Small rehab clinics keep asking us for a treadmill gait rehabilitation robot they can afford. The patient hangs partly in a harness over a walking belt, and the machine moves both legs at hip and knee. I expect 60 a year. Patients are adults up to 135 kg, 1.5 to 2.0 m tall, with a pelvis 250 to 500 mm wide. Many arrive in a wheelchair 700 mm wide, pushed by a therapist, and have to get on from behind. I want at least 1.1 m by 450 mm of belt to walk on, 3 km/h, and up to half the body weight taken off while the body still rises and falls naturally. Think eight half-hour sessions a day.

It goes in a treatment bay of 3.3 by 1.7 m under a 3.0 m ceiling, often upstairs, so keep it under 700 kg empty. It runs off a 230 V socket and may draw 2 kW. It has to pass the medical electrical rules (IEC 60601-1). Therapists kneel beside the legs, so leave them at least one open side. The handrails must take a 500 N push at the hand from any direction. Patient and therapist each need a stop button, and if the power fails we must still get the patient down.

Aim for €40,000 in parts and labour. We're a metal fabrication shop. I won't pay more than €3,000 in tooling for any one shape, and two fitters have to put the whole thing together.

---

**What the patient asks of the machine**

A 135 kg patient weighs about 1,350 N. Lifting him from a chair sets the hoist; I allow 3,000 N at the rope for jerks. Half his weight, 675 N, must stay on the rope while his body bobs about 50 mm at each step. At 50 strides a minute, eight half-hour sessions make 12,000 strides a day, or 3 million a year. The worst rail load is 500 N at the far end of a grip.

**One column in a corner**

A portal over the belt would be easy on the steel: 3,000 N in the middle of a 1 m span gives 750 N m. But it puts a leg on each side, where the therapists kneel, and a column on the centreline behind the belt blocks the wheelchair. So one column stands at the right rear corner, and its boom reaches 870 mm diagonally to the rope.

The price is 3,000 N × 0.87 m = 2,610 N m. Two S235 tubes of 120 × 50 × 5 take that at 28 MPa. The boom is two 10 mm plates. Where they are about 100 mm deep, 610 mm from the rope, they see 56 MPa. The rope falls inside the ring of feet. Outriggers, with sills under both beams, spread the column's moment over the whole frame.

**Taking weight off a moving body**

The winch turns its drum, 120 mm across to the rope's centre, at 30°/s, which is 31 mm/s. That lifts well but can't follow a step. A counterweight for 675 N adds 69 kg and its inertia. Springs add little of either.

The rope runs round a moving pulley under two springs of 4.25 N/mm. The pulley halves both force and travel, so the rope feels 8.5 / 4 = 2.1 N/mm, and a 50 mm bob changes the lift by 106 N. A self-locking actuator compresses the springs to set the support. At full preload they are 170 mm short of free length: 8.5 × 170 / 2 = 722 N at the rope, rising to 1,020 N at the end of the pulley's 70 mm run. Two polyurethane buffers then catch a fall.

**Getting the legs out of the wheelchair's way**

Fixed legs would close the ramp. They hang from a gate on the column that swings 135° aside. With an estimated 74 kg of pelvis and legs 0.93 m out and 65 kg of gate at 0.6 m, the hinge sees 1,060 N m. Over 575 mm between the bushes' middles that is 1.8 kN, or 6 MPa on a 20 × 15 bush.

Hip height differs by some 265 mm between the shortest and tallest patients. A vertical slide would carry the 74 kg overhung by about 0.8 m, 580 N m on its guides. A parallelogram with 500 mm links needs only bushes, and keeps the hips within 20 mm of the rope line for everyone from 1.5 to 2.0 m. The weight asks for 74 × 9.81 × 0.5 = 363 N m. With the links level, two lockable gas struts of 2,280 N have stiffened to about 2,710 N each, and on a 68 mm lever give about 370 N m.

A right and left hand screw sets the hips, with 200 to 570 mm between the pads.

**Four joints, one actuator**

A motor with a coaxial reducer is the obvious joint. The servo alone is 95 mm long; with about 60 mm of reducer it would stand out 155 mm, toward the rail's grip and the kneeling therapist. Laid flat in the plane of the leg, and driving a 16 × 5 ball screw on a lever, it stays under a cover that ends 85 mm from the joint's plate. All four joints share it, which serves the cost aim.

The hip has a 70 mm lever and a 1.5:1 belt: 0.64 N m × 132 × 0.85 = 71.8 N m rated, 214 N m peak. The knee has 60 mm and 1:1: 41 and 122 N m. At the ends of the swing the hip loses up to 31% and the knee 25%. A heavy patient's straight leg with its orthosis, about 33 kg centred 0.4 m out, needs 33 × 9.81 × 0.4 × sin 45° = 92 N m when held at 45°. The hip does that on peak torque only; in walking it flexes less.

A plain lead screw would wear at this duty. At 1 kN the 13.5 kN ball screw lasts 13.5³ = 2,460 million turns, against about 73 million a year at the hip.

The thigh bar is 7075 aluminium, 28 × 24, and sees 214,000 / 3,136 = 68 MPa at peak. It slides in a broached sleeve with 0.08 mm of play in the driven plane, because play there is felt as a knock at every step.

**The belt underfoot**

At a friction of 0.3 the patient drags the belt with 405 N. The 11 N m gearmotor through 2.5:1 gives about 27 N m, or 675 N at the 80 mm roller, and 3.6 km/h. At that speed the cap on the drive's power leaves 450 N. A 24 mm plywood deck with a waxed phenolic face lies on three 40 × 40 × 5 tubes. A heel strike of 2,700 N mid-span gives 54 MPa in one tube.

**Rails that move and still hold**

Height and swing share one hardened 16 mm pin in the inner post. 500 N at 1.326 m is 663 N m, so 37.9 kN in the middle of the post's wall, 17.5 mm from its axis. Acting 6 mm beyond the pin's guide, that bends the pin at about 565 MPa, and it bears on the 10 mm wall at 237 MPa. A clamp alone would have to hold that by friction, so the lever only takes up play.

**Making sixty a year**

The tooling cap rules out injection moulds. Curved covers are vacuum formed ABS, with 3° of draft and soft edges. Those along the deck and on the gate are folded steel. The frame is sawn tube and laser-cut plate, welded in jigs. Legs and links are mostly aluminium, to keep moving mass down. Two odd shapes, the boom's horn and the knee shutters, are sintered PA12 and need no tool.

**Power, stops and cables**

Mains passes a filter and a medical isolating transformer. Two contactors in series feed every drive motor. The stop buttons, one on the right rail and one on the gate, drop both contactors and the servo drives' safe torque off. A red knob on the column's back lifts the winch brake, and a centrifugal brake lets the patient sink without power. Raw mains, isolated mains and controls run as separate harnesses. The leg loom follows the lower link and unplugs at each motor and sensor.

**Order of work**

The fitters put both endless belts over deck and rollers on the bench, then lower everything into the frame. Column, carrier and each leg are also built apart and then bolted or pinned on. For service the deck lifts out with its rollers, and most covers come off by their screws.

**Check against the brief**

- 135 kg: to be tested with a proof load. The sections worked above carry it, and the winch gives 2,000 N rated.
- Height: met. The thigh adjusts from 370 to 490 mm, for about 1.5 to 2.0 m. A thigh bar 30 mm shorter would end at 460 mm, which suits people only up to about 1.88 m.
- Pelvis width: met, 200 to 570 mm.
- Half the weight: met, 722 N against 675 N at the weakest point. Natural rise and fall isn't shown: the 74 kg of pelvis and legs bob too, and 50 mm at 100 steps a minute takes up to 74 × 0.025 × (2π × 100 / 60)² = 203 N. Walking trials must show whether patients can bear that; if not, the legs must get lighter.
- Belt: met, 1,276 × 530 mm and 3.6 km/h.
- Wheelchair: met on width, 764 mm at the narrowest place, between the knobs on the rail posts. The 17.5 mm step down to the belt is to be tested. Missed on the slope: the bay's length leaves an 11° ramp, steep enough to need a strong push, and a chair that slips can run the therapist down. A lift-off ramp at 1 in 12, 172 × 12 = 2,064 mm long and hooked to the deck, must replace it. In the present 5 mm steel its plate alone would weigh 2.064 × 0.818 × 0.005 × 7,850 = 66 kg, so a lighter build that a therapist can lift, and its hooks, have to be worked out.
- Bay: met with the gate shut, 2,950 × about 1,480 mm. An open gate needs floor beyond it, and so will the longer ramp: missed while a patient gets on. Can the clinics spare that floor?
- Ceiling: met, 2,660 mm.
- Open side: met on the machine's left, where only the rail post stands; the therapist reaches the leg under the rail. Room to kneel isn't shown: with the column at the bay's edge, 1,700 − 913 − 415 = 372 mm of floor is left beside the deck. Is the bay open on that side? If not, it must be wider.
- Mass: about 590 kg by estimate, to be weighed.
- Rails: to be tested; the pin is the critical piece.
- Stops and lowering: provided, to be tested, but missed for the therapist on the left, who reaches neither button and must get a third there. The trunk runs along the right beam only, so a way for the third button's lead, past the roller's drive belt to the left post, has to be worked out.
- 2 kW: to be tested. The supplies' ratings add up to 2,325 W, so the control caps the treadmill's drive at 600 W and the 48 V supply at 1,050 W. If the supplies are 90% efficient and the transformer 95%, the socket gives (600 + 1,050 / 0.9 + 75 / 0.9) / 0.95 = 1,950 W. At an estimated 75% the belt then pulls 450 N at 3.6 km/h, above the 405 N of drag. At 80% the leg motors share 840 W while the winch and the preload actuator stand still, enough for the rated 200 W of all four. Those two hang on the same supply and can take 9.5 A × 48 V = 456 W. That leaves the legs (1,050 − 456) × 0.8 = 475 W, and the control must then hold them to it. Peak torque at rated speed takes 600 W, so only one joint can have it at a time, and none while the winch and the preload actuator draw their full share.
- IEC 60601-1: to be tested.
- Duty: met for the screws; bearings and most cables to be tested. Missed for some leg cables, which bend tighter than is usual, the cost of slim covers. Those must get their rated bend radius at every thigh length, or be changed for cables that allow the bend; which of the two, has to be worked out for each. The covers can't grow outward: a rail swung in passes the legs at only 30 mm on a wide pelvis.
- Cost: not costed; parts and hours, at sixty a year, have to be priced against the €40,000. The shared actuator, formed covers and welded tube serve it.
- Tooling: not costed; no piece needs an injection mould, but the largest forming tools have to be quoted against the €3,000.
- Two fitters: to be tested. The column with its hoist weighs about 140 kg by estimate and needs a crane. How two people stand it up upstairs, under a 3.0 m ceiling, has to be worked out.

One more hazard: the hip and thigh covers can pinch a finger at the shortest thigh settings. From 390 mm up they stay over 25 mm apart, but at 370 mm as little as 25 − 20 = 5 mm may be left. They must be reshaped to keep 25 mm open at every setting; how far they can draw in over the drives inside has to be worked out.

The model that follows doesn't have the lift-off ramp, the third stop button, the covers' wider gap or the leg cables' easier bends yet. These four hold up its release.

design.py (build123d, millimetres) builds the pieces and their assembly, and ends with product, the parts list, where each made piece names the folder of its shop programs. Its other words: bodies: what moves as one, the first standing still; joins: how the copies of a body hold; joints: a tree, each at 0 in the pose drawn; stops: copies that meet at the end of a range; loops: pins that close a linkage; couples: gears, screws, belts and cables; springs: their two ends; cables: drawn only; order: each copy with the way it comes from, and how far; show: about six seconds of the product at work; carries: the load of its use; yearly: how many are made in a year; spec: the ratings, loads, sizes and flows of such a product; drives: what moves each axis; tools: tool points with their payload; harnesses: wires and cables with their ends, holds and runs, cut to length. Part 1 of 7:

FILE: design.py
"""Treadmill gait rehabilitation robot: treadmill, weight support column, swing gate, parallelogram and two powered legs."""
import math
from bisect import bisect
from contextlib import contextmanager
from functools import cache
from itertools import accumulate

from build123d import *


def polar(radius, angle):
    return radius * math.cos(math.radians(angle)), radius * math.sin(math.radians(angle))


def bolt_circle(diameter, count=4, first=45):
    return [polar(diameter / 2, first + 360 * k / count) for k in range(count)]


def corners(length, width):
    return [(sx * length / 2, sy * width / 2) for sx, sy in ((-1, -1), (1, -1), (1, 1), (-1, 1))]


# ---------------------------------------------------------------- Sizes
UP, DOWN, PLUS_X, MINUS_X, PLUS_Y, MINUS_Y = (0, 0, 1), (0, 0, -1), (1, 0, 0), (-1, 0, 0), (0, 1, 0), (0, -1, 0)
CUT, CENTRE = Mode.SUBTRACT, [(0, 0)]
PITCH = {3: 0.5, 4: 0.7, 5: 0.8, 6: 1, 8: 1.25, 10: 1.5, 12: 1.75, 16: 2, 20: 1.5, 24: 2}  # ISO 261 coarse; M20 and M24 are fine
CLEAR = {3: 3.4, 4: 4.5, 5: 5.5, 6: 6.6, 8: 9, 10: 11, 12: 13.5, 16: 17.5}  # ISO 273 medium
SINK = {4: 9, 5: 11.2, 6: 13.4, 8: 17.9}  # ISO 10642 heads
LEAD_IN = 0.3
PIN_PRESS = 0.02  # the seats of pressed m6 pins are reamed so much under size
CREASE = (1.2, 4.5, 24)  # depth, steep flank and gentle flank of the lines in formed covers
DRAFT, RUN_OUT, RIM_GAP = math.tan(math.radians(3)), 14, 0.1  # of formed covers: wall slope, tool beyond the trim line, and play at the seam

# Treadmill frame and belt
BEAM, BEAM_Y, BEAM_FRONT, BEAM_REAR, FRAME_UNDER = (60, 120, 4), 370, -1250, 760, 50
BEAM_TOP, BEAM_INNER, BEAM_OUTER = FRAME_UNDER + BEAM[1], BEAM_Y - BEAM[0] / 2, BEAM_Y + BEAM[0] / 2
CROSS_TUBE, BEARER_X, REAR_MEMBER_X, REAR_MEMBER_Z = (40, 40, 5), (-700, -100, 480), 730, 78
FOOT_X, TRUNK_HOLE_X, TRUNK_HOLE_Z, CABLE_BAR_X = (-1180, -250, 700), 345, 100, (-1075, -1212)  # one bar for the mains, one for the controls
OUTRIGGER, OUTRIGGER_X, POST_X, OUTRIGGER_LENGTH, STUB_LENGTH = (60, 60, 5), 410, 613, 400, 130
OUTRIGGER_TOP = FRAME_UNDER + OUTRIGGER[1]
SILL, SILL_X, SILL_Y = (80, 40, 5), (POST_X, OUTRIGGER_X - 10), (-375, 720)  # under both beams and each outrigger, so that the column stands on the whole frame
ROLLER_X, ROLLER_Z, ROLLER_D, ROLLER_HALF, AXLE_D, AXLE_HALF, TENSION_Y = (-830, 620), 112, 80, 283, 25, 338, 327.5
AXLE_BACK, TAKE_UP = 26, 11.5  # the bracket's wall behind the axle, and how far the idle roller can be drawn toward it
ROLLER_WALL, COLLAR_D, COLLAR_LENGTH = 3, 32, 31.5
AXLE_WALLS = (ROLLER_X[0] - AXLE_D / 2, ROLLER_X[1] + AXLE_D / 2 + TAKE_UP)
BOARD_FRONT, BOARD_REAR, BOARD_HALF, BOARD_T, BOARD_SCREW_Y, FACING_HALF, FACING_T = -770, 560, 312, 24, 294, 285, 1
BOARD_TOP = ROLLER_Z + ROLLER_D / 2 - FACING_T
BEARER_Z, BEARER_BRACKET = BOARD_TOP - BOARD_T - CROSS_TUBE[1] / 2, (40, 25, BEAM_INNER - FACING_HALF)
BELT_WIDTH, BELT_T, CROWN = 540, 2.5, (140, 0.5)  # length and drop of the tapers at the rollers' ends, which centre the belt; it may wander 13 each way
BELT_TEETH, BELT_CENTRES, BELT_RISE, HUB_CIRCLE, MOTOR_PLATE_Y = (60, 24), 180.2, 3, 63, 275  # HTD 5M, 575 long
MOTOR_X, MOTOR_Z = (a + b for a, b in zip((ROLLER_X[0], ROLLER_Z), polar(BELT_CENTRES, 180 - BELT_RISE)))
MOTOR_FOOT, MOTOR_BOLTS, MOTOR_SLIDE = (140, 100, 6), corners(108, 50), 5
MOTOR_FOOT_Y = MOTOR_FOOT[1] / 2 - MOTOR_PLATE_Y - 5
PAN_REAR, PAN_T, INLET_Y, NETWORK_Y, INLET_Z = -890, 4, 230, 295, 86
PAN_TOP, EARTH_STUDS = FRAME_UNDER + 8 + PAN_T, [(-1225, 150), (-1110, 260)]  # for the inlet alone, and for the terminal rail
FAN, FAN_AT, FAN_SCREWS, VENT_W, VENT_PITCH = (92, 88, 25), (-1165, -283), corners(82.5, 82.5), 7, 11  # frame, duct and depth
UNITS = {  # length, width and height of the electrical units
    "Mains filter": (85, 52, 45), "Isolating transformer": (170, 160, 130), "Contactor": (77, 45, 86), "Safety relay": (99, 23, 114),
    "Logic supply": (100, 40, 110), "Drive supply": (125, 170, 125), "Treadmill drive": (150, 55, 125), "Terminal rail": (176, 45, 48),
    "Servo drive": (118, 34, 72), "Preload driver": (118, 60, 34), "Travel sensor": (200, 20, 15), "Stop button": (50, 46, 40),
    "Distribution block": (60, 48, 36), "Fuse block": (70, 40, 36)}
BAY = [("Mains filter", (-1140, 190)), ("Isolating transformer", (-988, 238)), ("Contactor", (-1150, 112)), ("Contactor", (-1150, 62)), ("Safety relay", (-1150, 18)),
       ("Logic supply", (-1150, -25)), ("Drive supply", (-1162, -140)), ("Treadmill drive", (-985, 35)), ("Terminal rail", (-990, 115))]

# Treadmill covers and ramp
DECK_HALF, DECK_OPENING, DECK_TOP, SKIRT = 415, 265, 172, 25
HOOD_END, COVER_SEAM, TREAD_START, DECK_END = -770, 447, 506, 765
COVER_T, COVER_FOLD, LIPPED_FOLD = 3, [143, (-90, 4), 141], [8, (-90, 4), 136, (-90, 4), 141]
SIDE_SCREWS, CORNER_SCREWS, HOOD_LIP_SCREW, HOOD_TOP_SCREW = (-540, 0, 540), (-125, 125), -9, -380
SIDE_MIDDLE, CORNER_MIDDLE = (HOOD_END + COVER_SEAM) / 2, (COVER_SEAM + DECK_END) / 2
HOOD_WALL, HOOD_EDGE, HOOD_LIP, HOOD_DEPTH = 3.6, 13, BEAM_TOP - SKIRT, 230
HOOD_SIDE = [(-558, -30), (50, -30), (40, HOOD_LIP), (-24, HOOD_LIP, 10), (-77, HOOD_DEPTH, 20), (-458, HOOD_DEPTH, 30)]
HOOD_NOTCHES = [(-570, -490, INLET_Y - 40, NETWORK_Y + 25, 80)]  # from x, to x, from y, to y, height
GUARD_T, GUARD_FOLD, GUARD_X, GUARD_POSTS = 3, [23, (-90, 4), 326, (-90, 4), 23], -263, (HOOD_TOP_SCREW, -130)  # bears a step on the hood
FOOT_COVER_DEPTH, POST_FOOT_WALL, COLUMN_FOOT_WALL = 144, 2.9, 3.3
POST_FOOT_RIM = [(-154, 120, 20), (-154, 62, 20), (-56, -82, 35), (56, -82, 35), (154, 62, 20), (154, 120, 20)]
COLUMN_FOOT_RIM = [(-580, -130, 20), (150, -130, 20), (150, 200, 80), (10, 425, 80), (-215, 425, 80), (-330, 215, 200)]
TRUNK_BUSH, STOP_SOCKET, COVER_POSTS, FOOT_SEAM = (725, 574), (660, 550), [(426, 436), (629, 792)], -13
STEP_T, STEP_INSET, STEP_TUBE, STEP_ARM, STEP_STUB, STEP_PROP = 5, 16, (40, 30, 3), 220, 90, (394, 575)  # steel under the foot covers bears a step
STEP_UNDER, STEP_ARM_TOP = SKIRT + FOOT_COVER_DEPTH - STEP_T, 85
STEP_ARMS = {"front": [(OUTRIGGER_X, 440, -STEP_ARM)], "rear": [(POST_X, y, STEP_STUB) for y in (440, 660)], "post": [(POST_X, -440, s * STEP_STUB) for s in (-1, 1)]}  # root and reach
STEP_POSTS = {name: [(x + math.copysign(OUTRIGGER[0] / 2 - 15, reach) + reach, y) for x, y, reach in arms] for name, arms in STEP_ARMS.items()}
RAMP_T, RAMP_UNDER, RAMP_ANGLE, RAMP_HALF, RAMP_SIDE_T, MAT_T = 5, 164, 11, 409, 6, 3
RAMP_START, RAMP_LENGTH, RAMP_RIBS, RIB_TUBE = DECK_END + 1, 848, (150, 450), (40, 40, 3)
RAMP_SIDE = [(768, 22), (1400, 22, 10), (1415, 0), (1630, 0), (1630, 6), (1570, 48, 60), (822, 196, 25), (795, 174, 20), (768, 174)]
TREAD_T, TREAD_POST_Y, TREAD_WIDTH, TREAD_LUG, TREAD_LUG_X = 10, (100, 295), 2 * BEAM_INNER - 2, (40, 20, 25), 530
TREAD_UNDER = DECK_TOP - MAT_T - TREAD_T
TREAD_SCREWS = [(x, s * y) for x, y in ((TREAD_LUG_X, TENSION_Y), (REAR_MEMBER_X, TREAD_POST_Y[1])) for s in (-1, 1)]

# Handrails
POST_Y, POST_D, POST_TOP, INNER_POST_D, INNER_POST_WALL = 485, 90, 725, 45, 10
POST_FLANGE, POST_BOLTS, POST_STANDOFFS = (140, 110, 12), corners(104, 74), [(-60, 0), (60, 0)]
POST_BASE = OUTRIGGER_TOP + 2 * POST_FLANGE[2]
POST_LEVER_Z, SADDLE_SCREW_Z, BUSH_LENGTH, BUSH_COLLAR = 645, (627, 663), 106, 17
CLAMP_PAD = (16, 17.5)  # between the lever and the post
PISTON_Z, PISTON_H, HEAD_Z, HEAD_H, HEAD_PLATE_T, RAIL_Z = 530, 30, 1040, 130, 6, 1115
ARM_D, ARM_END, ARM_SCREWS, NOSE_SPIGOT = 80, 490, (18, 42), 60
GRIP_D, GRIP_RUN, GRIP_TIP, GRIP_BEND, GRIP_RADIUS, GRIP_ROLL = 40, 572, 358, 45, 100, 45
GRIP_SLEEVE_D, GRIP_SLEEVE_RUN = 43, 110
GRIP_WALL, HEAD_TUBE, RAIL_STOP_X, RAIL_TURN = 5, (POST_D, POST_D, 4), -965, (-4, 10)  # swung in, the rails stay 30 clear of the legs on a pelvis of 510
INDEX_Z, INDEX_PITCH, INDEX_STEPS, INDEX_TURNS = 690, 25, (range(-2, 12, 2), range(-1, 9, 2)), (0, RAIL_TURN[0])  # two spacings, each every 50 of height; the narrow one only above the cuffs' levers
KEY_D, KEY_R = 12, 36  # the bar in the post that ends the rail's swing

# Column and boom: x toward the rope, y across
BOOM_REACH, BOOM_ANGLE = 870, 55
COLUMN_FOOT, COLUMN_FOOT_T = (236, 306, 65), 20
COLUMN_BOLTS = [(x, y) for x in (-92, 92) for y in (-105, -35, 35, 105)]
UPRIGHT, UPRIGHT_Y, UPRIGHT_BASE, UPRIGHT_TOP = (120, 50, 5), 115, OUTRIGGER_TOP + 2 * COLUMN_FOOT_T, 2470
CORE_HALF, CORE_FACE, CHEEK_T = UPRIGHT_Y - UPRIGHT[1] / 2, UPRIGHT[0] / 2, 10
BOOM_HALF = CORE_HALF - CHEEK_T
BOOM_CHEEK = [(-45, 2290, 5), (45, 2290, 5), (110, 2430, 150), (250, 2485, 200), (905, 2525, 10), (905, 2605, 20), (110, 2580, 150), (-45, 2520, 40)]
BAR_Z, BAR_T, BAR_SCREW_Y = (1060, 2210), 6, 70
WINCH_PLATE_Z, WINCH_AT, WINCH_BOLTS = (200, 1000), (-17, 350), corners(90, 110)
RELEASE_AT, RELEASE_ROD, RELEASE_THREAD, RELEASE_STROKE = (45, 240), 90, 16, 12  # on the winch: the rod that lifts its brake, and comes out at the column's back
RELEASE_Y, RELEASE_Z = (a + b for a, b in zip(WINCH_AT, RELEASE_AT))
DRUM_KEEPER, DRUM_KEEPER_SCREWS = (50, 80, 37), [(-UPRIGHT_Y, WINCH_AT[1] + s * 25) for s in (-1, 1)]
COLUMN_UNITS = {"Servo drive": (12, 915), "Preload driver": (-48, 915), "Distribution block": (65, 700)}
ROPE_D, SHEAVE_R, ROPE_X, SHEAVE_GROOVE, DRUM_BARREL, DRUM_KEY = 6, 60, 75, (4, 14), 48, (8, 15.8)
UNIT_X = ROPE_X - SHEAVE_R
SHEAVES = {"return sheave": (UNIT_X, 24, 2400), "head sheave": (ROPE_X + SHEAVE_R, 0, 2525), "tip sheave": (BOOM_REACH - SHEAVE_R, 0, 2568)}
KEEPER_PINS = [(x + polar(75, angle)[0], z + polar(75, angle)[1]) for (x, _, z), angle in zip(SHEAVES.values(), (90, 165, 15))]  # too near the rims for a slack rope to pass
SHEAVE_HALF, END_PLAY = 7.5, 0.25  # half the bearing's width; play of each spacer, and at each end of the axle
SHEAVE_HUB, CIRCLIP_GROOVE = (64, 12), (55, 2.15)  # diameter and half width of the hub; diameter and width of the DIN 472 groove in it
PIN_FLAT, PIN_KEEPER, PIN_KEEPER_SCREWS, PIN_NOSE = 7, (60, 20, 5), [(-18, 17), (18, 17)], 20  # DIN 15058 keeper, which clocks the load pin
CLEVIS_HALF, CLEVIS_T, CLEVIS_X, CLEVIS_Z = 13, 10, (728, 892), (2549, 2593)  # close beside the tip sheave, so that the load pin works in shear
CLEVIS_FACE = CLEVIS_HALF + CLEVIS_T
RELIEF_HOLE = (587, 2560)
SHELF_Z, SHELF_T, SPRING_Y, SPRING_LENGTH, SLEEVE_LENGTH, YOKE_H = (1150, 2120), 10, 60, 460, 200, 30  # at full preload and travel, 40 is left for the buffers to give
UNLOADING_TRAVEL, TIE_Y, TIE_LENGTH, FALL_BUFFER = 70, 20, 160, (10.5, 32, 60)  # the carriage runs free so far; then two buffers under the shelf catch a fall
PULLEY_RISE, PRELOAD_PIN, PRELOAD_STROKE, ANCHOR_SCREW_Y = 99, 50, 150, 38
PRELOAD_Z = SHELF_Z[0] + YOKE_H + SPRING_LENGTH
PRELOAD_LENGTH = SHELF_Z[1] - PRELOAD_Z - 2 * PRELOAD_PIN
SPRING, TRAVEL_SENSOR_Z = dict(wire=5.5, outer=46, active_coils=33, free_length=480), 1260  # 4.25 N/mm each, solid at 198
MAGNET, MAGNET_AT, MAGNET_SCREWS, MAGNET_REACH, MAGNET_ARM_T = (10, 3), (-UPRIGHT_Y, 30), [(-78, 15), (-40, 15)], 45, 2
COLUMN_HALF_WIDTH, COLUMN_HALF_DEPTH, COLUMN_EDGE, COLUMN_WALL, COLUMN_SEAM = 162, 126, 72, 3.4, 2248
COLUMN_SHELL_Z = DECK_TOP + 1
COLUMN_SHELL_LENGTH = COLUMN_SEAM - COLUMN_SHELL_Z - 1
FRONT_NOTCH, REAR_NOTCH = (-1, 14), (1, 54)  # side and depth
BOOM_WALL, BOOM_SIDE = 3.4, 145
BOOM_ROWS = [  # underside x and height over the seam; top side x and height; half width; fullness under and over
    (126, -14, -126, -14, 162, 4, 4), (126, 50, -126, 70, 162, 4, 4), (128, 125, -126, 225, 162, 4, 3.8), (175, 200, -105, 335, 160, 4, 3.2),
    (260, 211, 100, 368, 154, 3.8, 2.8), (380, 217.3, 360, 383, BOOM_SIDE, 3.6, 2.6), (620, 229.9, 620, 394, BOOM_SIDE, 3.4, 2.6), (820, 240.3, 820, 403, BOOM_SIDE, 3, 2.6),
    (950, 247, 950, 406, BOOM_SIDE + 6, 2.6, 2.5), (1030, 280, 1030, 398, 116, 2.2, 2.3), (1072, 315, 1072, 376, 54, 2, 2), (1078, 340, 1078, 354, 9, 2, 2)]
BOOM_SCREWS, SEAM_SCREW_Z = [(520, 307), (700, 316)], 36
BOOM_NOTCHES = [(335, 715, 190, 262, 40), (BOOM_REACH - 15, BOOM_REACH + 15, 220, 275, 46)]
HATCH_AT, HATCH_SLOPE, HATCH, HATCH_SCREWS, HATCH_GAP = (525, 2469), 3, (480, 115), [(-165, 0), (165, 0)], 50
GUIDE_Z, GUIDE_SCREWS, GUIDE_GAP = 2481, [(0, -38), (0, 38)], 60
GUIDE_STEPS = [(30, -30), (60, -24), (92, -16), (120, -8), (150, 0)]
HORN_X, HORN_Y, HORN_Z, HORN_UNDER, HORN_SHEAVE_R, BALANCER_X = 580, 275, 2578, 2548, 18, 55
HORN_WINDOW = Pos(HORN_X - 6, HORN_Z - 5 - COLUMN_SEAM) * Circle(27).face()
HORN_ROWS = [(100, 240, 2497, 2620), (135, 208, 2514, 2622), (170, 178, 2531, 2624), (205, 156, 2543, 2625), (240, 146, 2548, 2625),
             (275, 140, 2548, 2624), (305, 126, 2551, 2622), (330, 94, 2560, 2616), (346, 44, 2576, 2604)]  # y, width, from z, to z

# Spreader and harness
SPREADER_Z, SPREADER_TURN, SPREADER_DEPTH, SPREADER_WALL, SPREADER_T = 2120, -30, 22, 2.6, 8
SPREADER_RIM = [(sx * x, sy * y, r) for sx, sy in ((1, 1), (-1, 1), (-1, -1), (1, -1)) for x, y, r in [(116, 106, 30), (146, 136, 30), (146, 204, 24)][::sx * sy]]
SWIVEL_TOP, SWIVEL_STUD, HOIST_TRAVEL = 60, 25, (-220, 480)
WEB_T, LINK_WIRE, EYE_DROP, LOOP_LENGTH, CARABINER_LENGTH, STRAP_LENGTH = 1.5, 8, 22, 85, 90, 556
SEWN_EYE = [(200, LINK_WIRE / 2), 21, (-20, 4)]
LOOP_FOLD = [38, *SEWN_EYE[::-1], LOOP_LENGTH, SEWN_EYE[0], 16.5, SEWN_EYE[2], 40]  # both tails overlap, and are bar tacked through
STRAP_FOLD = [STRAP_LENGTH, *SEWN_EYE, 70]
VEST_T, VEST_Z, VEST_H, EAR_H, ADJUSTER_Z = 5, 1322, 236, 70, 1470
VEST_QUARTER = [(8, 430), 10, (42, 32), 60, (40, 62)]
VEST_HALF = [*VEST_QUARTER, 100, *VEST_QUARTER[::-1]]
VEST_BACK, VEST_FOLD, VEST_EARS = 68, VEST_HALF[1:-1], (2, 6)  # two side panels, which meet edge to edge round a trunk of 750
TONGUE_FOLD = [20, *VEST_QUARTER[2::-1], VEST_BACK, *VEST_QUARTER[:3], 20]  # pads the gap between the panels, up to a trunk of 1250
VEST_BELT_Z, BELT_END, BUCKLE_TURN, BELT_TAIL = (38, -17), VEST_BACK / 2 - 1, 4.25, 60
BELT_LOOP_FOLD, BELT_LOOP_X = [10, (30, 2), 2, (-30, 2), 95, (-30, 2), 2, (30, 2), 10], (-35, 35)
GROIN_FOLD, GROIN_ASIDE, GROIN_PAD, TAIL_STRAP, STRAP_TOP = [142, (20, 30), 160, (-20, 30), 730], 18, (175, 430), (38, 370), VEST_Z - 50

# Gate: x from the hinge toward the cabinet
GATE_HINGE, GATE_ANGLE, GATE_SWING = (-20, 270), -55, 135
GATE_Z, GATE_H, GATE_END_T, GATE_STILE, GATE_RAIL = 685, 560, 12, (60, 60, 4), (40, 60, 4)
BRACKET_Z, BRACKET_T, LATCH_R, LATCH_ANGLE = (660, 1271), 20, 75, 200
OVERTRAVEL, GATE_STOP_D = 1, 12  # degrees from a latch hole to the stop behind it
GATE_FLANGE_Y, GATE_FLANGE_T = 123, 12
GATE_Y = (BOOM_REACH - GATE_HINGE[0]) * math.sin(math.radians(BOOM_ANGLE)) - GATE_HINGE[1] * math.cos(math.radians(BOOM_ANGLE))
GATE_LENGTH = (GATE_FLANGE_Y + GATE_FLANGE_T - GATE_Y) / math.sin(math.radians(GATE_ANGLE))
PANEL_T, PANEL_FOLD, PANEL_MIDDLE, PANEL_WIDTH, PANEL_SCREWS = 1.5, [16, (90, 2), GATE_H, (90, 2), 16], 282, 436, corners(380, 500)
HANDLE_PITCH, GATE_BUTTON, RESET_BUTTON, BUTTON_D = 160, (0, 150), (-80, 150), 20
LATCH_HOLES, LATCH_BUSH_D = [polar(LATCH_R, LATCH_ANGLE - swing) for swing in (0, GATE_SWING)], 15

# Cabinet, about the lower link's fixed pivot: x to the rear, y up
PIVOT_X, PIVOT_Z, LINK_LENGTH, UPPER_PIVOT, FLOAT_SWING = 890, 985, 500, (115, 330), 125
LINK_HALF, LINK_T, FORK_HALF, FORK_T = 20, 50, 30, 6
FORK_FACE, SPINE_TUBE = FORK_HALF + FORK_T, (2 * FORK_HALF, 40, 4)
UPPER_LINK = [(-22, -24, 20), (24, -24, 30), (100, 60, 90), (100, 440, 120), (5, 538, 22), (-38, 495, 22), (52, 410, 70), (52, 110, 12), (-45, 90, 18)]
GAS_HORN, GAS_ANCHOR, GAS_Z, GAS_RELEASE, FLOAT_BUTTON, FLOAT_BUFFER = (-19, 66), (115, -25), 62, (-20, 16), (200, 420), (19.6, 40, 50)
GAS_EYE_D, GAS_ROOT_R = 14, 1.5  # the pins bear the 10 kN to which the struts lock
PARK_Y, PARK_BLOCK, PARK_FACE, PARK_BODY, PARK_STROKE = 200, (2 * FORK_HALF, 40, 12), 48, (34, 124), 45  # the sprung damper that stops the rising link 12 degrees short of the cabinet
CABINET_CHEEK = [(-52, 32, 45), (-52, -32, 45), (40, -78, 20), (40, -310, 10), (250, -310, 10), (250, 275, 10),
                 (170, 275, 10), (150, 365, 30), (80, 365, 30), (87, 261, 10), (40, 254, 10), (40, 78, 20)]
CABINET_POSTS, CABINET_CABLE = [(x, y) for x in (152, 210) for y in (-185, 145)], (152, 50)
LEG_DRIVES, CONTROL_AT, CONTROL_BOARD, CONTROL_HOLES = [(x, -215) for x in (98, 140, 182, 224)], (195, 170), (100, 150), corners(90, 140)
CABINET_BLOCK, EAR_TIE, LINK_TIES = (228, 20), (66, -42), [(2, 150), (2, 200)]
CABINET_RIM = [(26, 520, 55), (268, 520, 50), (296, 190, 2000), (292, -90, 2000), (262, -372, 55), (26, -372, 65), (26, -92, 20), (-66, -42, 62), (-66, 42, 62), (26, 100, 20)]
CABINET_DEPTH, CABINET_WALL, CABINET_SCREWS = 116, 3.4, [(65, -295), (200, -298), (62, -165), (228, 255)]
CABINET_SEAM = 106  # the right shell parts ahead of the gate's flange: its nose lifts off, and the rest draws back off the posts
NOSE_SCREWS, GATE_SIDE_SCREWS = [*CABINET_SCREWS[::2], (58, 150)], [(243, -120), (243, 258)]
CABINET_CREASES = [[(26, 100), (200, 255), (262, 470)], [(26, -92), (177, -201), (254, -294)]]
CABINET_NOTCHES = [(-85, 14, -100, 106, 68), (14, 45, 60, 135, 68), (14, 36, PARK_Y - 11, PARK_Y + 11, 11), (5, 226, 262, 540, 30), (5, 84, 464, 540, 70)]
LINK_COVER_SIDE = [(-4, -30), (334, -30), (328, 54, 22), (205, 78, 200), (125, 66, 120), (68, 32, 60), (0, 32, 22)]
LINK_COVER_HALF, LINK_COVER_WALL, LINK_COVER_Y, LINK_SHEET_SCREWS = 46, 2.3, 110, (60, 270)

# Holder and pads, about the lower link's moving pivot
HOLDER_RIM = [(-22, -28, 16), (12, -28, 16), (160, 135, 40), (160, 330, 60), (122, 385, 20), (-12, 385, 14), (-12, 26, 20), (-22, 10, 20)]
HOLDER_DEPTH, HOLDER_WALL, HOLDER_SCREWS = 30, 2.5, [(25, 70), (135, 260), (56, 290), (72, 277)]
RATING_PLATE, RATING_PLATE_AT, LINK_PLUG = (80, 90, 1.5), (60, 267), (48, 466)
WEB_X, WEB_SPAN, LID_T = -10, (45, 375), 10
JACK_WORM, JACK_BOLTS, PAD_TRAVEL, WHEEL_Z = (102, 158), corners(36, 36), 60, 100
PELVIS_PAD_X, PELVIS_PAD_Z, PAD_GUIDE_Z, BACK_PAD_X, BACK_PAD_Z = 700, 1663, 1610, 725, 1982
PAD, PAD_BOARD_T, PAD_GUIDE_D, BACK_ROD_Y, BACK_ROD_Z, SLIDER = (190, 270, 50), 10, 20, 35, 1997, (20, 40, 100)
BACK_CLAMP_T, BACK_TUBE_D, BACK_SOCKET, BACK_ROD_HEAD, BACK_REACH = 30, 20, 12, (16, 12), 85  # the back pad draws out on its rods as far forward as the pelvis pad goes
BACK_POST_X, BACK_POST_Z, BACK_POST_H, BACK_POST_T, BACK_TRAVEL = 878, 1870, 288, 25, (-30, 120)
BACK_CLAMP_X = BACK_POST_X - SLIDER[0] - BACK_CLAMP_T

# Pelvis frame
HIP_X, HIP_Y, HIP_Z = 480, 317, 1635
FRAME_X, FRAME_Z, FRAME_BACK, FRAME_HALF, FRAME_END_T, CENTRE_HALF = 845, (1522, 1800), 865, 298, 12, 43
ROD_Z, WIDTH_SCREW_Z, WIDTH_LEAD, FRAME_SCREW_Z = (1548, 1778), 1733, 4, (1585, 1695)
CENTRE_SCREWS, PELVIS_TIE = [(s * 17, z) for z in FRAME_SCREW_Z for s in (-1, 1)], (-10, FRAME_Z[0], -6)
CARRIAGE_Y, CARRIAGE_T, CARRIAGE_NOSE, SPREAD_X, SPREAD = 250, 36, (-113, 65), -50, 20
WIDTH_TRAVEL = (-155, FRAME_HALF - CARRIAGE_Y - CARRIAGE_T / 2)
LUG_T, LUG_SCREWS, SPREAD_STOP_R, SPREAD_LATCH_R = 8, [(-57, 5), (-37, 5)], 30, 55
YOKE_X, YOKE_SCREW_Y = 268, (-84, -62, 5, 35)

# Legs, about hip and knee: x to the rear, y up the limb, z outward
THIGH, THIGH_RANGE, SHANK_TRAVEL, HIP_POSE, KNEE_POSE = 450, (370, 490), 100, 6, 12
HIP_RIM = [(-72, 0, 50), (-24, 64, 110), (150, 99, 560), (322, 60, 46), (322, -112, 34), (180, -117, 420), (-30, -56, 90)]
THIGH_RIM = [(-26, 86, 12), (-26, 258, 100), (-104, 367, 70), (-216, 312, 90),  # the rear shoulder is drawn in to clear the hip at the shortest thigh
             (-216, 130, 400), (-132, -50, 200), (-45, -107, 70), (41, -42, 70), (41, 86, 26)]
LEG_COVER_DEPTH, HIP_SLOT, RELIEF_EYE, HIP_CREASE = 80, (128, 62), (182, 72), [(0, -34), (120, 16), (275, 32)]
HIP_NOTCHES = [(-80, 85, -130, -17, 60), (165, 200, -135, -95, 24), (-40, -8, 26, 80, 22)]
THIGH_NOTCHES = [(-48, 60, -120, 33, 62), (-17, 17, 68, 104, 46), (-160, -130, 325, 370, 22), (-42, -15, 119, 141, 78)]  # shank, thigh bar, cables, cuff rod
LEG_GAP, LEG_PLATE_T, STRAP_T, CRANK_T, CRANK_HALF, HEAD_D, HEAD_CIRCLE = 32, 10, 6, 4, 15, 66, 54
STOP_PIN, STOP_D, STOP_H, HIP_STOP, LOBE_R = 14, 22, 32, (46, -5), 52  # one buffer for each joint, met a degree beyond both ends of its swing
HIP = dict(lever=70, crank=-66, swing=(-45, 25), pose=HIP_POSE, trunnion=(268, -36), teeth=(36, 24), sensor=135, wall=2.75,
           posts=[(146, -6), (232, -84)], bosses=[(61, 23), (184, -82)], stop=polar(*HIP_STOP),
           ties={"low": (205, -85), "high": (185, 25), "nose": (15, 42), "cell": (82, 42)},
           strap=[(-19, 21, 18), (-19, -18, 18), (202, -70, 12), (228, -108, 12), (290, -50, 16), (282, -16, 16), (146, 9, 40)])
KNEE = dict(lever=60, crank=150, swing=(0, 80), pose=KNEE_POSE, trunnion=(-95, 242), teeth=(30, 30), sensor=235, wall=2.85,
            posts=[(-108, 118), (-58, 255)], bosses=[(-112, -2), (-140, 90), (-104, 310)], stop=(-33.3, -72.3),
            ties={"top": (-160, 325), "front": (-201, 200), "cell": (-152, 50)},
            strap=[(24, -17, 16), (17, 22, 16), (-76, 118, 20), (-76, 146, 20), (-44, 200, 30), (-44, 272, 16), (-115, 262, 16), (-126, 60, 16), (-14, -23, 16)])
KNEE_GUARD = [(15, 24), (93, 24), (97, -30), (100, -30), (96, 28), (15, 28)]  # section of the shutter that turns with the shank, and closes the cover's notch
KNEE_GUARD_FROM, KNEE_GUARD_SCREWS = 160, [(-12, -69), (-12, -85)]
KNEE_APRON = [(-44, -20), (-44, -94), (8, -110, 95), (68, -86, 95), (101, -36, 10), (20, -36)]  # of the knee plate, which closes the shutter's inner side
POT_SOCKET = Rot(0, 0, -90) * Pos(24, 0, 4)
BAR, THIGH_BAR_LENGTH, SLEEVE_BORE, SLEEVE_FACE, SLOT_W = (28, 24), 325, (28.08, 24.2), 24, 6.6  # the bore is broached, close in the plane of the drive
THIGH_SECTION, SHANK_SECTION = (44, LEG_GAP), (42, SLEEVE_FACE)  # width, and inner face
NECK, NECK_SCREW = (22, 82), (-4, -76)  # front edge and length of the thigh bar's root, which ends above the sleeve of the shortest thigh
THIGH_SLEEVE, THIGH_STOP_Y, THIGH_KNOB_Y, THIGH_CUFF_Y = (96, 247), 182, 222, 130
SLEEVE_SCREWS = [(x, y) for x in (-8, 8) for y in (104, 235)]
TANG_LENGTH, TANG_SCREW_Y, SHANK_SLEEVE, SHANK_BAR = 105, (-75, -93), (-250, -62), (-293, -107)
SHANK_STOP_Y, SHANK_KNOB_Y, CALF_CUFF_Y, ANKLE_CUFF_Y = -240, -220, -140, -272
TICK_X, TICK_W, TICK_DEPTH, TICK_STEP = (6, 12), 1, 0.3, 10
GROOVE_DEPTH, KNOB_PIN, KNOB_STROKE = 4.5, (6, 9), 10  # the stop screw runs in the groove; the knob's pin drops into a hole at each tick, and its stud, screwed down, takes up the play
THIGH_TICKS = range(THIGH_SLEEVE[1] - THIGH_RANGE[1], THIGH_SLEEVE[1] - THIGH_RANGE[0] + 1, TICK_STEP)
SHANK_TICKS = range(SHANK_SLEEVE[0], SHANK_SLEEVE[0] + SHANK_TRAVEL + 1, TICK_STEP)
CLAMP, CLAMP_LENGTHS, CLAMP_ROD_Z, CLAMP_SCREWS, CLAMP_BORE = (40, 35), (40, 25), 12, [(0, -14), (0, 14)], 16.4
CUFF_REACH, CUFF_TAIL, CUFF_DROP, CUFF_BEND, CUFF_BAR = 109, 25, 175, 32, 16  # the bar is square, and cannot turn in its clamps
HOOP_OFFSET, HOOP_BRACKET_T = 50, 10  # the clamp sits outboard of its hoop, which so moves inward by 48 at the thigh, 62 at the calf and 74 at the ankle
CUFF_SIDE = {"thigh": -49, "calf": -49, "ankle": -57}
HOOPS = {"thigh": [40, (90, 62), 44], "calf": [45, (90, 48), 52], "ankle": [40, (90, 40), 46]}  # each a padded vee, for limbs 115 to 190, 85 to 170 and 70 to 140 across
HOOP_T, HOOP_W, LINER_T, CUFF_STRAP_W, STRAP_SLOT, STRAP_PIVOT, LIFTER_EYE_Y = 5, 60, 6, 70, 10, 10, 32  # slot and pivot from the hoop's ends
HOOP_END_W, STRAP_TAIL, THIGH_STRAP, HOOK_TAPE = CUFF_STRAP_W + 16, 28, [326, (180, WEB_T), 250], (36, 80)
ANKLE_STRAP = [(-22, STRAP_TAIL, 12), (-22, -120, 300), (-12, -270, 300), (36, -380, 6), (80, -336, 6), (56, -250, 300), (36, -110, 300), (36, STRAP_TAIL, 12)]
CALF_STRAP = [(-34, STRAP_TAIL, 12), (-34, -150, 400), (-10, -340, 400), (46, -470, 6), (86, -425, 6), (60, -320, 400), (36, -140, 400), (36, STRAP_TAIL, 12)]
HOOK_AT = {"calf": (16, -266, 7), "ankle": (17, -222, 6)}  # place and turn of the hooks for a thin limb
TAB_FOLD, TAB_W = [20, (180, WEB_T), 110], 50  # the hooks for a thick limb reach so far beyond the strap's end; they hang folded back

# Leg actuator, about its trunnion: z along the screw, x toward the motor
MOTOR_OFFSET, SCREW_LEAD, BLOCK_HALF, MOTOR_PLATE_T, PULLEY_Z, SERVO_LENGTH = 60, 5, 11, 6, -20, 95
BLOCK_SCREWS, NUT_CIRCLE, TUBE_LENGTH, CELL_LENGTH, ROD_END_LENGTH = [(x, s * y) for x, y in ((15, 23), (-21, 8)) for s in (-1, 1)], 38, 123, 13, 43
BLOCK_X, NUT_GUIDE, NUT_GUIDE_AT, NUT_FORK, JAM_NUT_H = (-30, 22), (10, 125), (-21, 21), (54, 5), 5  # the fork runs on the guide, and keeps the screw's torque out of the force sensor
SERVO = dict(rated=0.64, peak=1.91, rpm=3000, efficiency=0.85)  # at 3.6 km/h the knee's swing briefly takes 4000 of the motor's 5000 rpm

# Standard parts
BEARINGS = {6205: (25, 52, 15), 6304: (20, 52, 15), 7001: (12, 28, 16), 7004: (20, 42, 12)}  # 7001: a matched pair
CIRCLIP_T, CIRCLIP_BACK, CIRCLIP_LUG, CIRCLIP_GAP, CIRCLIP_HOLE = 2, 4.7, 6.7, 7.6, 2.5  # DIN 472, 52 x 2
PLUNGERS = {"Index": (20, 33, 10, 10), "Rail index": (24, 36, 16, 12)}  # thread, its length, pin and stroke
PLUNGER_D, PLUNGER_THREAD, PLUNGER_PIN, PLUNGER_STROKE = PLUNGERS["Index"]
RAIL_PLUNGER_D, RAIL_PLUNGER_THREAD, RAIL_PIN, RAIL_PIN_STROKE = PLUNGERS["Rail index"]  # bears 500 N sideways at the hand
WASHER_T = {5: 1.2, 6: 1.6, 8: 2, 10: 2.5}  # ISO 7093
PLAIN_WASHER = {8: (8.4, 16, 1.6), 16: (17, 30, 3)}  # ISO 7089
MOUNT_H, SADDLE_FLOOR = 6, 3
SOCKETS = {"Servo drive": [(-1, 0, 53, 16, 32, 9, UP), (-1, 9, 20, 10, 31, 9, UP), (1, 0, 45, 9, 11.5, 6, PLUS_Y)],  # end, y, z, width, height, depth and the pins' row
           "Preload driver": [(-1, 0, 21, 32, 16, 9, PLUS_Y), (1, 0, 21, 24, 8, 9, PLUS_Y)]}


# ---------------------------------------------------------------- Sketches and features that many pieces share

HOLE_TABLE = []  # the holes of the piece in hand: kind, diameter, mouth, direction, depth, blind


def outline(points):
    """A face through corners (x, y) or (x, y, radius)."""
    ends = []
    for before, here, after in zip([points[-1], *points[:-1]], points, [*points[1:], points[0]]):
        at = Vector(*here[:2])
        if len(here) == 2:
            ends.append([at])
            continue
        back, on = (Vector(*before[:2]) - at).normalized(), (Vector(*after[:2]) - at).normalized()
        half, radius = math.acos(back.dot(on)) / 2, here[2]
        reach = radius / math.tan(half)
        ends.append([at + back * reach, at + (back + on).normalized() * (radius / math.sin(half) - radius), at + on * reach])
    with BuildSketch() as sketch:
        with BuildLine():
            for here, after in zip(ends, ends[1:] + ends[:1]):
                if len(here) == 3:
                    ThreePointArc(*here)
                if (after[0] - here[-1]).length > 1e-6:
                    Line(here[-1], after[0])
        make_face()
    return sketch.face()


def panel(length, width, radius=3):
    return outline([(x, y, radius) for x, y in corners(length, width)])


def slab(face, thickness, mode=Mode.ADD):
    """Extrudes a face evenly to both sides."""
    extrude(face, thickness / 2, both=True, mode=mode)


def block(x0, x1, y0, y1, z0, z1, mode=Mode.ADD):
    with Locations(((x0 + x1) / 2, (y0 + y1) / 2, (z0 + z1) / 2)):
        Box(abs(x1 - x0), abs(y1 - y0), abs(z1 - z0), mode=mode)


def disc(diameter, z0, z1, at=(0, 0), mode=Mode.ADD):
    with Locations((*at, (z0 + z1) / 2)):
        Cylinder(diameter / 2, abs(z1 - z0), mode=mode)


def spin(profile, mode=Mode.ADD):
    """Revolves a profile of (radius, z) corners about z."""
    revolve(Plane.XZ * outline(profile), Axis.Z, mode=mode)


def shaft(start, *steps, edge=0.5):
    """A stepped round from z = start through (diameter, to z) steps, with a lead-in at both ends."""
    profile, z = [], start
    for diameter, end in steps:
        profile += [(diameter / 2, z), (diameter / 2, end)]
        z = end
    first, last = profile[0][0], profile[-1][0]
    spin([(0, start), (first - edge, start), (first, start + edge), *profile[1:-1], (last, z - edge), (last - edge, z), (0, z)])


def box_tube(width, height, wall):
    return panel(width, height, 2 * wall) - panel(width - 2 * wall, height - 2 * wall, wall)


def round_tube(diameter, wall):
    return Face(Wire.make_circle(diameter / 2), [Wire.make_circle(diameter / 2 - wall)])


def cut_holes(piece, kind, d, spots, depth, way, blind):
    """Holes from mouths (x, y, z) along way. A mouth (x, y) lies on the top face; without a depth the hole goes through."""
    box, r = piece.part.bounding_box(), d / 2
    depth = depth or box.size.Z
    profile = [(r, 0), (r, depth)]
    if kind in ("ream", "bore"):
        profile = [(r + LEAD_IN, 0), (r, LEAD_IN), (r, depth)]
    if kind == "sink":
        profile = [(SINK[d] / 2, 0), (CLEAR[d] / 2, (SINK[d] - CLEAR[d]) / 2), (CLEAR[d] / 2, depth)]
    if kind == "tap" and blind:
        profile += [(r - PITCH[d] / 2, depth), (r - PITCH[d] / 2, depth + 3 * PITCH[d])]
    point = 0.6 * profile[-1][0] if blind and kind != "bore" else 0
    with BuildPart() as tool:
        spin([(0, 0), *profile, (0, profile[-1][1] + point)])
    mouths = [tuple(spot) if len(spot) == 3 else (*spot, box.max.Z) for spot in spots]
    add([Plane(mouth, z_dir=way) * tool.part for mouth in mouths], mode=CUT)
    HOLE_TABLE.extend((kind, d, mouth, way, depth, blind) for mouth in mouths)


def drill(piece, d, spots, depth=None, way=DOWN, blind=False):
    cut_holes(piece, "drill", d, spots, depth, way, blind)


def tap(piece, d, spots, depth=None, way=DOWN, blind=False):
    cut_holes(piece, "tap", d, spots, depth, way, blind)


def ream(piece, d, spots, depth=None, way=DOWN, blind=False):
    cut_holes(piece, "ream", d, spots, depth, way, blind)


def bore(piece, d, spots, depth=None, way=DOWN, blind=False):
    cut_holes(piece, "bore", d, spots, depth, way, blind)


def countersink(piece, d, spots, depth=None, way=DOWN):
    cut_holes(piece, "sink", d, spots, depth, way, False)


def stations(thickness, path):
    """Where the underside of a strip stands, and its heading, before each straight or (angle, inner radius) bend and at its end."""
    at, heading = Vector(0, 0), 0
    out = [(at, heading)]
    for step in path:
        if isinstance(step, tuple):
            under = step[1] + thickness if step[0] > 0 else -step[1]
            at += Vector(*polar(under, heading + 90)) - Vector(*polar(under, heading + step[0] + 90))
            heading += step[0]
        else:
            at += Vector(*polar(step, heading))
        out.append((at, heading))
    return out


def on_fold(thickness, path, index):
    """The middle of the underside of one straight of a folded strip."""
    at, heading = stations(thickness, path)[index]
    return Pos(at.X, 0, at.Y) * Rot(0, -heading, 0) * Pos(path[index] / 2, 0, 0)


def fold(thickness, path, width):
    """A strip that starts along x at the origin; positive bends turn it up."""
    marks = stations(thickness, path)
    lifted = lambda mark, lift: mark[0] + Vector(*polar(lift, mark[1] + 90))
    with BuildSketch(Plane.XZ) as section:
        with BuildLine():
            for mark in (marks[0], marks[-1]):
                Line(lifted(mark, 0), lifted(mark, thickness))
            for k, step in enumerate(path):
                for lift in (0, thickness):
                    if isinstance(step, tuple):
                        middle = stations(thickness, [*path[:k], (step[0] / 2, step[1])])[-1]
                        ThreePointArc(*(lifted(mark, lift) for mark in (marks[k], middle, marks[k + 1])))
                    else:
                        Line(lifted(marks[k], lift), lifted(marks[k + 1], lift))
        make_face()
    slab(section.sketch, width)


def widened(path, by):
    """The same fold with larger bend radii."""
    return [(step[0], step[1] + by) if isinstance(step, tuple) else step for step in path]


def arc_slot(radius, start, end, pin):
    """A slot along an arc, whose ends a pin meets at the two angles."""
    short = math.degrees(0.25 / radius)
    with BuildSketch() as slot:
        SlotArc(Edge.make_three_point_arc(*(polar(radius, a) for a in (start + short, (start + end) / 2, end - short))), pin + 0.5)
    return slot.face()


def travel_slot(start, end, pin, width):
    """A slot along y, whose ends a pin meets at the two places."""
    with BuildSketch() as slot:
        with Locations((0, (start + end) / 2)):
            SlotOverall(abs(end - start) + pin, width, rotation=90)
    return slot.face()


def offset_outline(points, by):
    with BuildSketch() as sketch:
        add(outline(points))
        offset(amount=by)
    return sketch.face()


def unit_screws(name, at=(0, 0), upright=False):
    """The two fixing holes of an electrical unit."""
    reach = UNITS[name][0] / 2 + 6
    return [(at[0], at[1] + s * reach) if upright else (at[0] + s * reach, at[1]) for s in (-1, 1)]


def belt_band(r1, r2, centres, thickness):
    """The section of an endless belt round wheels at the origin and at x = centres."""
    angle = math.degrees(math.acos((r1 - r2) / centres))
    with BuildSketch() as sketch:
        for grow, mode in ((thickness, Mode.ADD), (0, CUT)):
            (x1, y1), (x2, y2) = polar(r1 + grow, angle), polar(r2 + grow, angle)
            with BuildLine():
                Line((x1, y1), (centres + x2, y2))
                ThreePointArc((centres + x2, y2), (centres + r2 + grow, 0), (centres + x2, -y2))
                Line((centres + x2, -y2), (x1, -y1))
                ThreePointArc((x1, -y1), (-r1 - grow, 0), (x1, y1))
            make_face(mode=mode)
    return sketch.sketch


# ---------------------------------------------------------------- Formed skins
# Each skin gives the tool side at wall = 0, running on past the rim at z = 0, and the outside at the formed wall.

def evenly(points, count):
    """count points at even steps along a polyline."""
    run = [0, *accumulate(math.dist(a, b) for a, b in zip(points, points[1:]))]
    out = []
    for k in range(count):
        s = run[-1] * k / (count - 1)
        i = min(bisect(run, s), len(points) - 1)
        out.append([a + (b - a) * (s - run[i - 1]) / (run[i] - run[i - 1]) for a, b in zip(points[i - 1], points[i])])
    return out


def grown(rings, wall, closed):
    """A net of points, moved outward by wall."""
    def slope(row, k, wraps):
        if wraps or 0 < k < len(row) - 1:
            return (row[(k + 1) % len(row)] - row[k]).normalized() + (row[k] - row[k - 1]).normalized()
        return row[1] - row[0] if k == 0 else row[k] - row[k - 1]
    return [[p + slope(ring, j, closed).cross(slope([r[j] for r in rings], i, False)).normalized() * wall for j, p in enumerate(ring)] for i, ring in enumerate(rings)]


def dish(rim, depth, shoulder, wall, fullness=2.6):
    """A soft-shouldered shell with a flat crown; shoulder(x, y) is how far the crown lies inside the rim."""
    edge = outline(rim).outer_wire()
    count = round(edge.length / 16)
    spots = [edge.position_at(k / count) for k in range(count)]
    if sum(a.cross(b).Z for a, b in zip(spots, spots[1:] + spots[:1])) < 0:
        spots.reverse()
    inward = [Vector(UP).cross(spots[(k + 1) % count] - spots[k - 1]).normalized() for k in range(count)]
    curve = [(0.4 * (1 - math.cos(t) ** (2 / fullness)), math.sin(t) ** (2 / fullness)) for t in (math.radians(a) for a in range(87))]
    levels = [(f / curve[-1][0], g / curve[-1][1] * depth) for f, g in evenly([(0, -RUN_OUT / depth), *curve], 14)]
    rings = [[p + n * (f * shoulder(p.X, p.Y) + z * DRAFT) + Vector(0, 0, z) for p, n in zip(spots, inward)] for f, z in levels]
    if wall:
        rings = grown(rings, wall, True)
        rings[0] = [Vector(p.X, p.Y, 1 - RUN_OUT) for p in rings[0]]
        rings[-1] = [Vector(p.X, p.Y, depth + wall) for p in rings[-1]]
    return Solid.make_loft([Wire([Edge.make_spline(ring, periodic=True, parameters=list(range(count + 1)))]) for ring in rings])


def tray(rim, depth, edge, wall):
    """A drafted shell with a rounded edge."""
    with BuildPart() as skin:
        for z in (bool(wall) - RUN_OUT, depth + wall):
            with BuildSketch(Plane.XY.offset(z)):
                add(outline(rim))
                offset(amount=wall - z * DRAFT)
        loft(ruled=True)
        fillet(skin.edges().group_by(Axis.Z)[-1], edge + wall)
    return skin.part


def creased(skin, crown, *lines):
    """Sinks a line along each arc into a skin's crown."""
    depth, steep, gentle = CREASE
    with BuildPart() as piece:
        add(skin)
        for points in lines:
            arc = Edge.make_three_point_arc(*points)
            with BuildPart(mode=Mode.PRIVATE) as vee:
                spin([(arc.radius, -depth), (arc.radius + 2 * steep, depth), (arc.radius - 2 * gentle, depth)])
            add(Pos(arc.arc_center + Vector(0, 0, crown)) * Rot(0, 0, 180) * vee.part, mode=CUT)
    return piece.part


def shell(skin, wall, notches=()):
    """The formed sheet, trimmed and notched at its rim."""
    add(skin(wall))
    add(skin(0), mode=CUT)
    split(bisect_by=Plane.XY.offset(RIM_GAP))
    for x0, x1, y0, y1, height in notches:
        block(x0, x1, y0, y1, -1, height, CUT)


@cache
def hip_skin(wall):
    return creased(dish(HIP_RIM, LEG_COVER_DEPTH, lambda x, y: 17 + max(y + 20, 0) ** 2 / 330, wall), LEG_COVER_DEPTH + wall, HIP_CREASE)


@cache
def thigh_skin(wall):
    return dish(THIGH_RIM, LEG_COVER_DEPTH, lambda x, y: 11 + min(x, 0) ** 2 / 1400, wall)


@cache
def cabinet_skin(wall):
    return creased(tray(CABINET_RIM, CABINET_DEPTH, 24, wall), CABINET_DEPTH + wall, *CABINET_CREASES)


def holder_skin(wall):
    return tray(HOLDER_RIM, HOLDER_DEPTH, 8, wall)


def spreader_skin(wall):
    return tray(SPREADER_RIM, SPREADER_DEPTH, 10, wall)


def post_foot_skin(wall):
    return tray(POST_FOOT_RIM, FOOT_COVER_DEPTH, 8, wall)


def column_foot_skin(wall):
    return tray(COLUMN_FOOT_RIM, FOOT_COVER_DEPTH, 8, wall)


def hood_skin(wall):
    half, low = DECK_HALF - HOOD_WALL + wall, bool(wall) - RUN_OUT
    with BuildPart() as skin:
        with BuildSketch(Plane.XZ):
            add(outline(HOOD_SIDE))
            if wall:
                offset(amount=wall, kind=Kind.INTERSECTION)
        extrude(amount=500, both=True)
        slab(Plane.YZ * outline([(s * (half - z * DRAFT), z) for s, z in ((-1, -50), (1, -50), (1, 300), (-1, 300))]), 2000, Mode.INTERSECT)
        sides = skin.faces().sort_by(Axis.Y)
        fillet([e for face in (sides[0], sides[-1]) for e in face.edges() if e.center().Z > 0 and e.center().X < 30], HOOD_EDGE + wall)
        block(-700, 2 if wall else 100, -500, 500, low, 300, Mode.INTERSECT)
    return skin.part


def arch(a, b, height, fullness, count=25):
    """Half a full oval that stands on the points a and b of the parting plane."""
    a, b = Vector(*a), Vector(*b)
    half = (b - a).length / 2
    fine = []
    for k in range(361):
        c, s = polar(1, k / 2)
        power = 2 / fullness[c < 0]
        z = height * abs(s) ** power if 0 < k < 360 else 0
        fine.append((-math.copysign(abs(c) ** power, c) * (half - z * DRAFT), z))
    return [(a + b) / 2 + (b - a).normalized() * x + Vector(0, 0, z) for x, z in evenly(fine, count)]

def arch_wire(ring, low):
    feet = [Vector(p.X, p.Y, low) + Vector(p.X - q.X, p.Y - q.Y).normalized() * -low * DRAFT for p, q in ((ring[-1], ring[0]), (ring[0], ring[-1]))]
    ring = [Vector(p.X, p.Y, -1) if k in (0, len(ring) - 1) else p for k, p in enumerate(ring)]
    return Wire([Edge.make_spline(ring, parameters=list(range(len(ring)))), *(Edge.make_line(p, q) for p, q in zip([ring[-1], *feet], [*feet, ring[0]]))])


def flowing(rows, count):
    """Rows at even steps on a smooth curve that follows the given ones."""
    for _ in range(4):
        rows = [rows[0], *([u + (v - u) * t for u, v in zip(a, b)] for a, b in zip(rows, rows[1:]) for t in (0.25, 0.75)), rows[-1]]
    return evenly(rows, count)


@cache
def boom_skin(wall):
    rings = [arch(row[:2], row[2:4], row[4], row[5:])[::-1] for row in flowing(BOOM_ROWS, 56)]
    if wall:
        rings = grown(rings, wall, False)
        rings[0] = [Vector(p.X, BOOM_ROWS[0][1] + 1, p.Z) for p in rings[0]]
        rings[-1] = [Vector(BOOM_ROWS[-1][0] + wall, p.Y, p.Z) for p in rings[-1]]
    return Solid.make_loft([arch_wire(ring, bool(wall) - RUN_OUT) for ring in rings])


@cache
def column_skin(wall):
    """Lies along x; its crown is the column's front or back."""
    half, top, low = COLUMN_HALF_WIDTH + wall, COLUMN_HALF_DEPTH + wall, bool(wall) - RUN_OUT
    side = [(half - low * DRAFT, low), (half - top * DRAFT, top, COLUMN_EDGE + wall)]
    with BuildPart() as skin:
        extrude(Plane.YZ.offset(low) * outline([*side, *((-p[0], *p[1:]) for p in side[::-1])]), COLUMN_SHELL_LENGTH - 2 * low, dir=PLUS_X)
    return skin.part


def link_skin(wall):
    with BuildPart() as skin:
        with BuildSketch(Plane.XZ):
            add(outline(LINK_COVER_SIDE))
            if wall:
                offset(amount=wall, kind=Kind.INTERSECTION)
        extrude(amount=100, both=True)
        slab(Plane.YZ * outline([(s * (LINK_COVER_HALF + wall - 3 * z * DRAFT), z) for s, z in ((-1, -50), (1, -50), (1, 100), (-1, 100))]), 2000, Mode.INTERSECT)
        sides = skin.faces().sort_by(Axis.Y)
        fillet([e for face in (sides[0], sides[-1]) for e in face.edges() if e.center().Z > -25], 18 + wall)
        split(bisect_by=Plane.XY.offset(bool(wall) - RUN_OUT))
    return skin.part


def length_of(section, length):
    """A sawn length of stock, along z from 0."""
    with BuildPart() as piece:
        extrude(section, length, dir=UP)
    return piece.part


def blank(face, thickness):
    """A flat cut piece without holes."""
    with BuildPart() as piece:
        slab(face, thickness)
    return piece.part


def mirrored(part):
    with BuildPart() as piece:
        add(part.mirror(Plane.XY))
    HOLE_TABLE[:] = [(kind, d, (*mouth[:2], -mouth[2]), (*way[:2], -way[2]), *more) for kind, d, mouth, way, *more in HOLE_TABLE]
    return piece.part


# ---------------------------------------------------------------- Treadmill

def make_side_beam():
    width, height, wall = BEAM
    cover_x = [SIDE_MIDDLE + x for x in SIDE_SCREWS] + [CORNER_MIDDLE + x for x in CORNER_SCREWS] + [HOOD_END + HOOD_LIP_SCREW, *CABLE_BAR_X]
    with BuildPart() as beam:
        extrude(box_tube(*BEAM), BEAM_REAR - BEAM_FRONT, dir=UP)
        tap(beam, 4, [(0, height / 2, x - BEAM_FRONT) for x in cover_x], wall, MINUS_Y)
        drill(beam, 14, [(0, -height / 2, x - BEAM_FRONT) for x in FOOT_X], wall, PLUS_Y)
        drill(beam, 25, [(width / 2, TRUNK_HOLE_Z - FRAME_UNDER - height / 2, TRUNK_HOLE_X - BEAM_FRONT)], width, MINUS_X)
    return beam.part


def make_cross_member():
    return blank(box_tube(*CROSS_TUBE), 2 * BEAM_INNER)


def make_sill():
    return length_of(box_tube(*SILL), SILL_Y[1] - SILL_Y[0])


def beam_lug(width, height, reach, thread, y):
    """Stands out from a beam's inner face along z, and takes a screw from above."""
    with BuildPart() as lug:
        block(-width / 2, width / 2, -height, 0, 0, reach)
        tap(lug, thread, [(0, 0, BEAM_INNER - y)], height, MINUS_Y)
    return lug.part


def make_bearer_bracket():
    return beam_lug(*BEARER_BRACKET, 6, BOARD_SCREW_Y)


def make_tread_lug():
    return beam_lug(*TREAD_LUG, 5, TENSION_Y)


def make_deck_bearer():
    with BuildPart() as bearer:
        slab(box_tube(*CROSS_TUBE), 2 * BOARD_HALF)
        drill(bearer, CLEAR[6], [(0, CROSS_TUBE[1] / 2, s * BOARD_SCREW_Y) for s in (-1, 1)], CROSS_TUBE[1], MINUS_Y)
    return bearer.part


def make_outrigger():
    with BuildPart() as tube:
        extrude(box_tube(*OUTRIGGER), OUTRIGGER_LENGTH, dir=UP)
        drill(tube, 14, [(0, OUTRIGGER[1] / 2, OUTRIGGER_LENGTH - 40)], OUTRIGGER[2], MINUS_Y)
    return tube.part


def make_post_stub():
    return length_of(box_tube(*OUTRIGGER), STUB_LENGTH)


def make_foot_pad():
    with BuildPart() as pad:
        slab(panel(60, 36), 12)
        tap(pad, 12, CENTRE)
    return pad.part


def make_post_pad():
    with BuildPart() as pad:
        slab(panel(*POST_FLANGE[:2], 16), POST_FLANGE[2])
        tap(pad, 10, POST_BOLTS)
    return pad.part


def make_column_pad():
    with BuildPart() as pad:
        slab(panel(*COLUMN_FOOT), COLUMN_FOOT_T)
        tap(pad, 16, COLUMN_BOLTS)
    return pad.part


def make_floor_pan():
    with BuildPart() as pan:
        slab(outline([(BEAM_FRONT, -BEAM_INNER), (PAN_REAR, -BEAM_INNER), (PAN_REAR, BEAM_INNER), (BEAM_FRONT, BEAM_INNER)]), PAN_T)
        for x in range(-3 * VENT_PITCH, 4 * VENT_PITCH, VENT_PITCH):  # the fan's outlet
            half = round(math.sqrt((FAN[1] - VENT_W) ** 2 / 4 - x * x))
            slab(Pos(FAN_AT[0] + x, FAN_AT[1]) * travel_slot(-half, half, VENT_W, VENT_W), PAN_T, CUT)
        drill(pan, CLEAR[8], [(MOTOR_X + x, MOTOR_FOOT_Y + y) for x, y in MOTOR_BOLTS])
        tap(pan, 4, [spot for name, at in BAY for spot in unit_screws(name, at)] + EARTH_STUDS + [(FAN_AT[0] + x, FAN_AT[1] + y) for x, y in FAN_SCREWS])
    return pan.part


def make_front_plate():
    with BuildPart() as plate:
        block(-BEAM_INNER, BEAM_INNER, PAN_TOP, PAN_TOP + 90, -PAN_T / 2, PAN_T / 2)
        slab(Pos(INLET_Y, INLET_Z) * panel(48, 28, 2), PAN_T, CUT)  # IEC 60320 C14 inlet with switch and fuse
        for k in range(14):  # air inlet
            slab(Pos(k * VENT_PITCH, PAN_TOP) * travel_slot(18, 72, VENT_W, VENT_W), PAN_T, CUT)
        drill(plate, 24, [(NETWORK_Y, INLET_Z)])
        tap(plate, 3, [(y + s * reach, INLET_Z) for y, reach in ((INLET_Y, 30), (NETWORK_Y, 17)) for s in (-1, 1)])
    return plate.part


def make_gearmotor_plate():
    sole = PAN_TOP + MOTOR_FOOT[2] - MOTOR_Z
    with BuildPart() as plate:
        slab(outline([(-55, sole), (55, sole), (55, 55, 10), (-55, 55, 10)]), 10)
        drill(plate, 70.5, CENTRE)  # 80 flange: pilot 70, four holes on 90
        drill(plate, CLEAR[6], bolt_circle(90))
    return plate.part


def make_gearmotor_foot():
    with BuildPart() as foot:
        slab(panel(*MOTOR_FOOT[:2]), MOTOR_FOOT[2])
        for at in MOTOR_BOLTS:  # the motor slides to tension the toothed belt
            slab(Pos(*at) * Rot(0, 0, 90) * travel_slot(-MOTOR_SLIDE, MOTOR_SLIDE, CLEAR[8], CLEAR[8]), MOTOR_FOOT[2], CUT)
    return foot.part


def make_gearmotor_bed():
    with BuildPart() as bed:
        slab(panel(*MOTOR_FOOT[:2]), 8)
        tap(bed, 8, MOTOR_BOLTS)
    return bed.part


def make_cable_bar():
    with BuildPart() as bar:
        slab(panel(16, 2 * BEAM_Y + 20), 4)
        drill(bar, CLEAR[4], [(0, s * BEAM_Y) for s in (-1, 1)])
    return bar.part
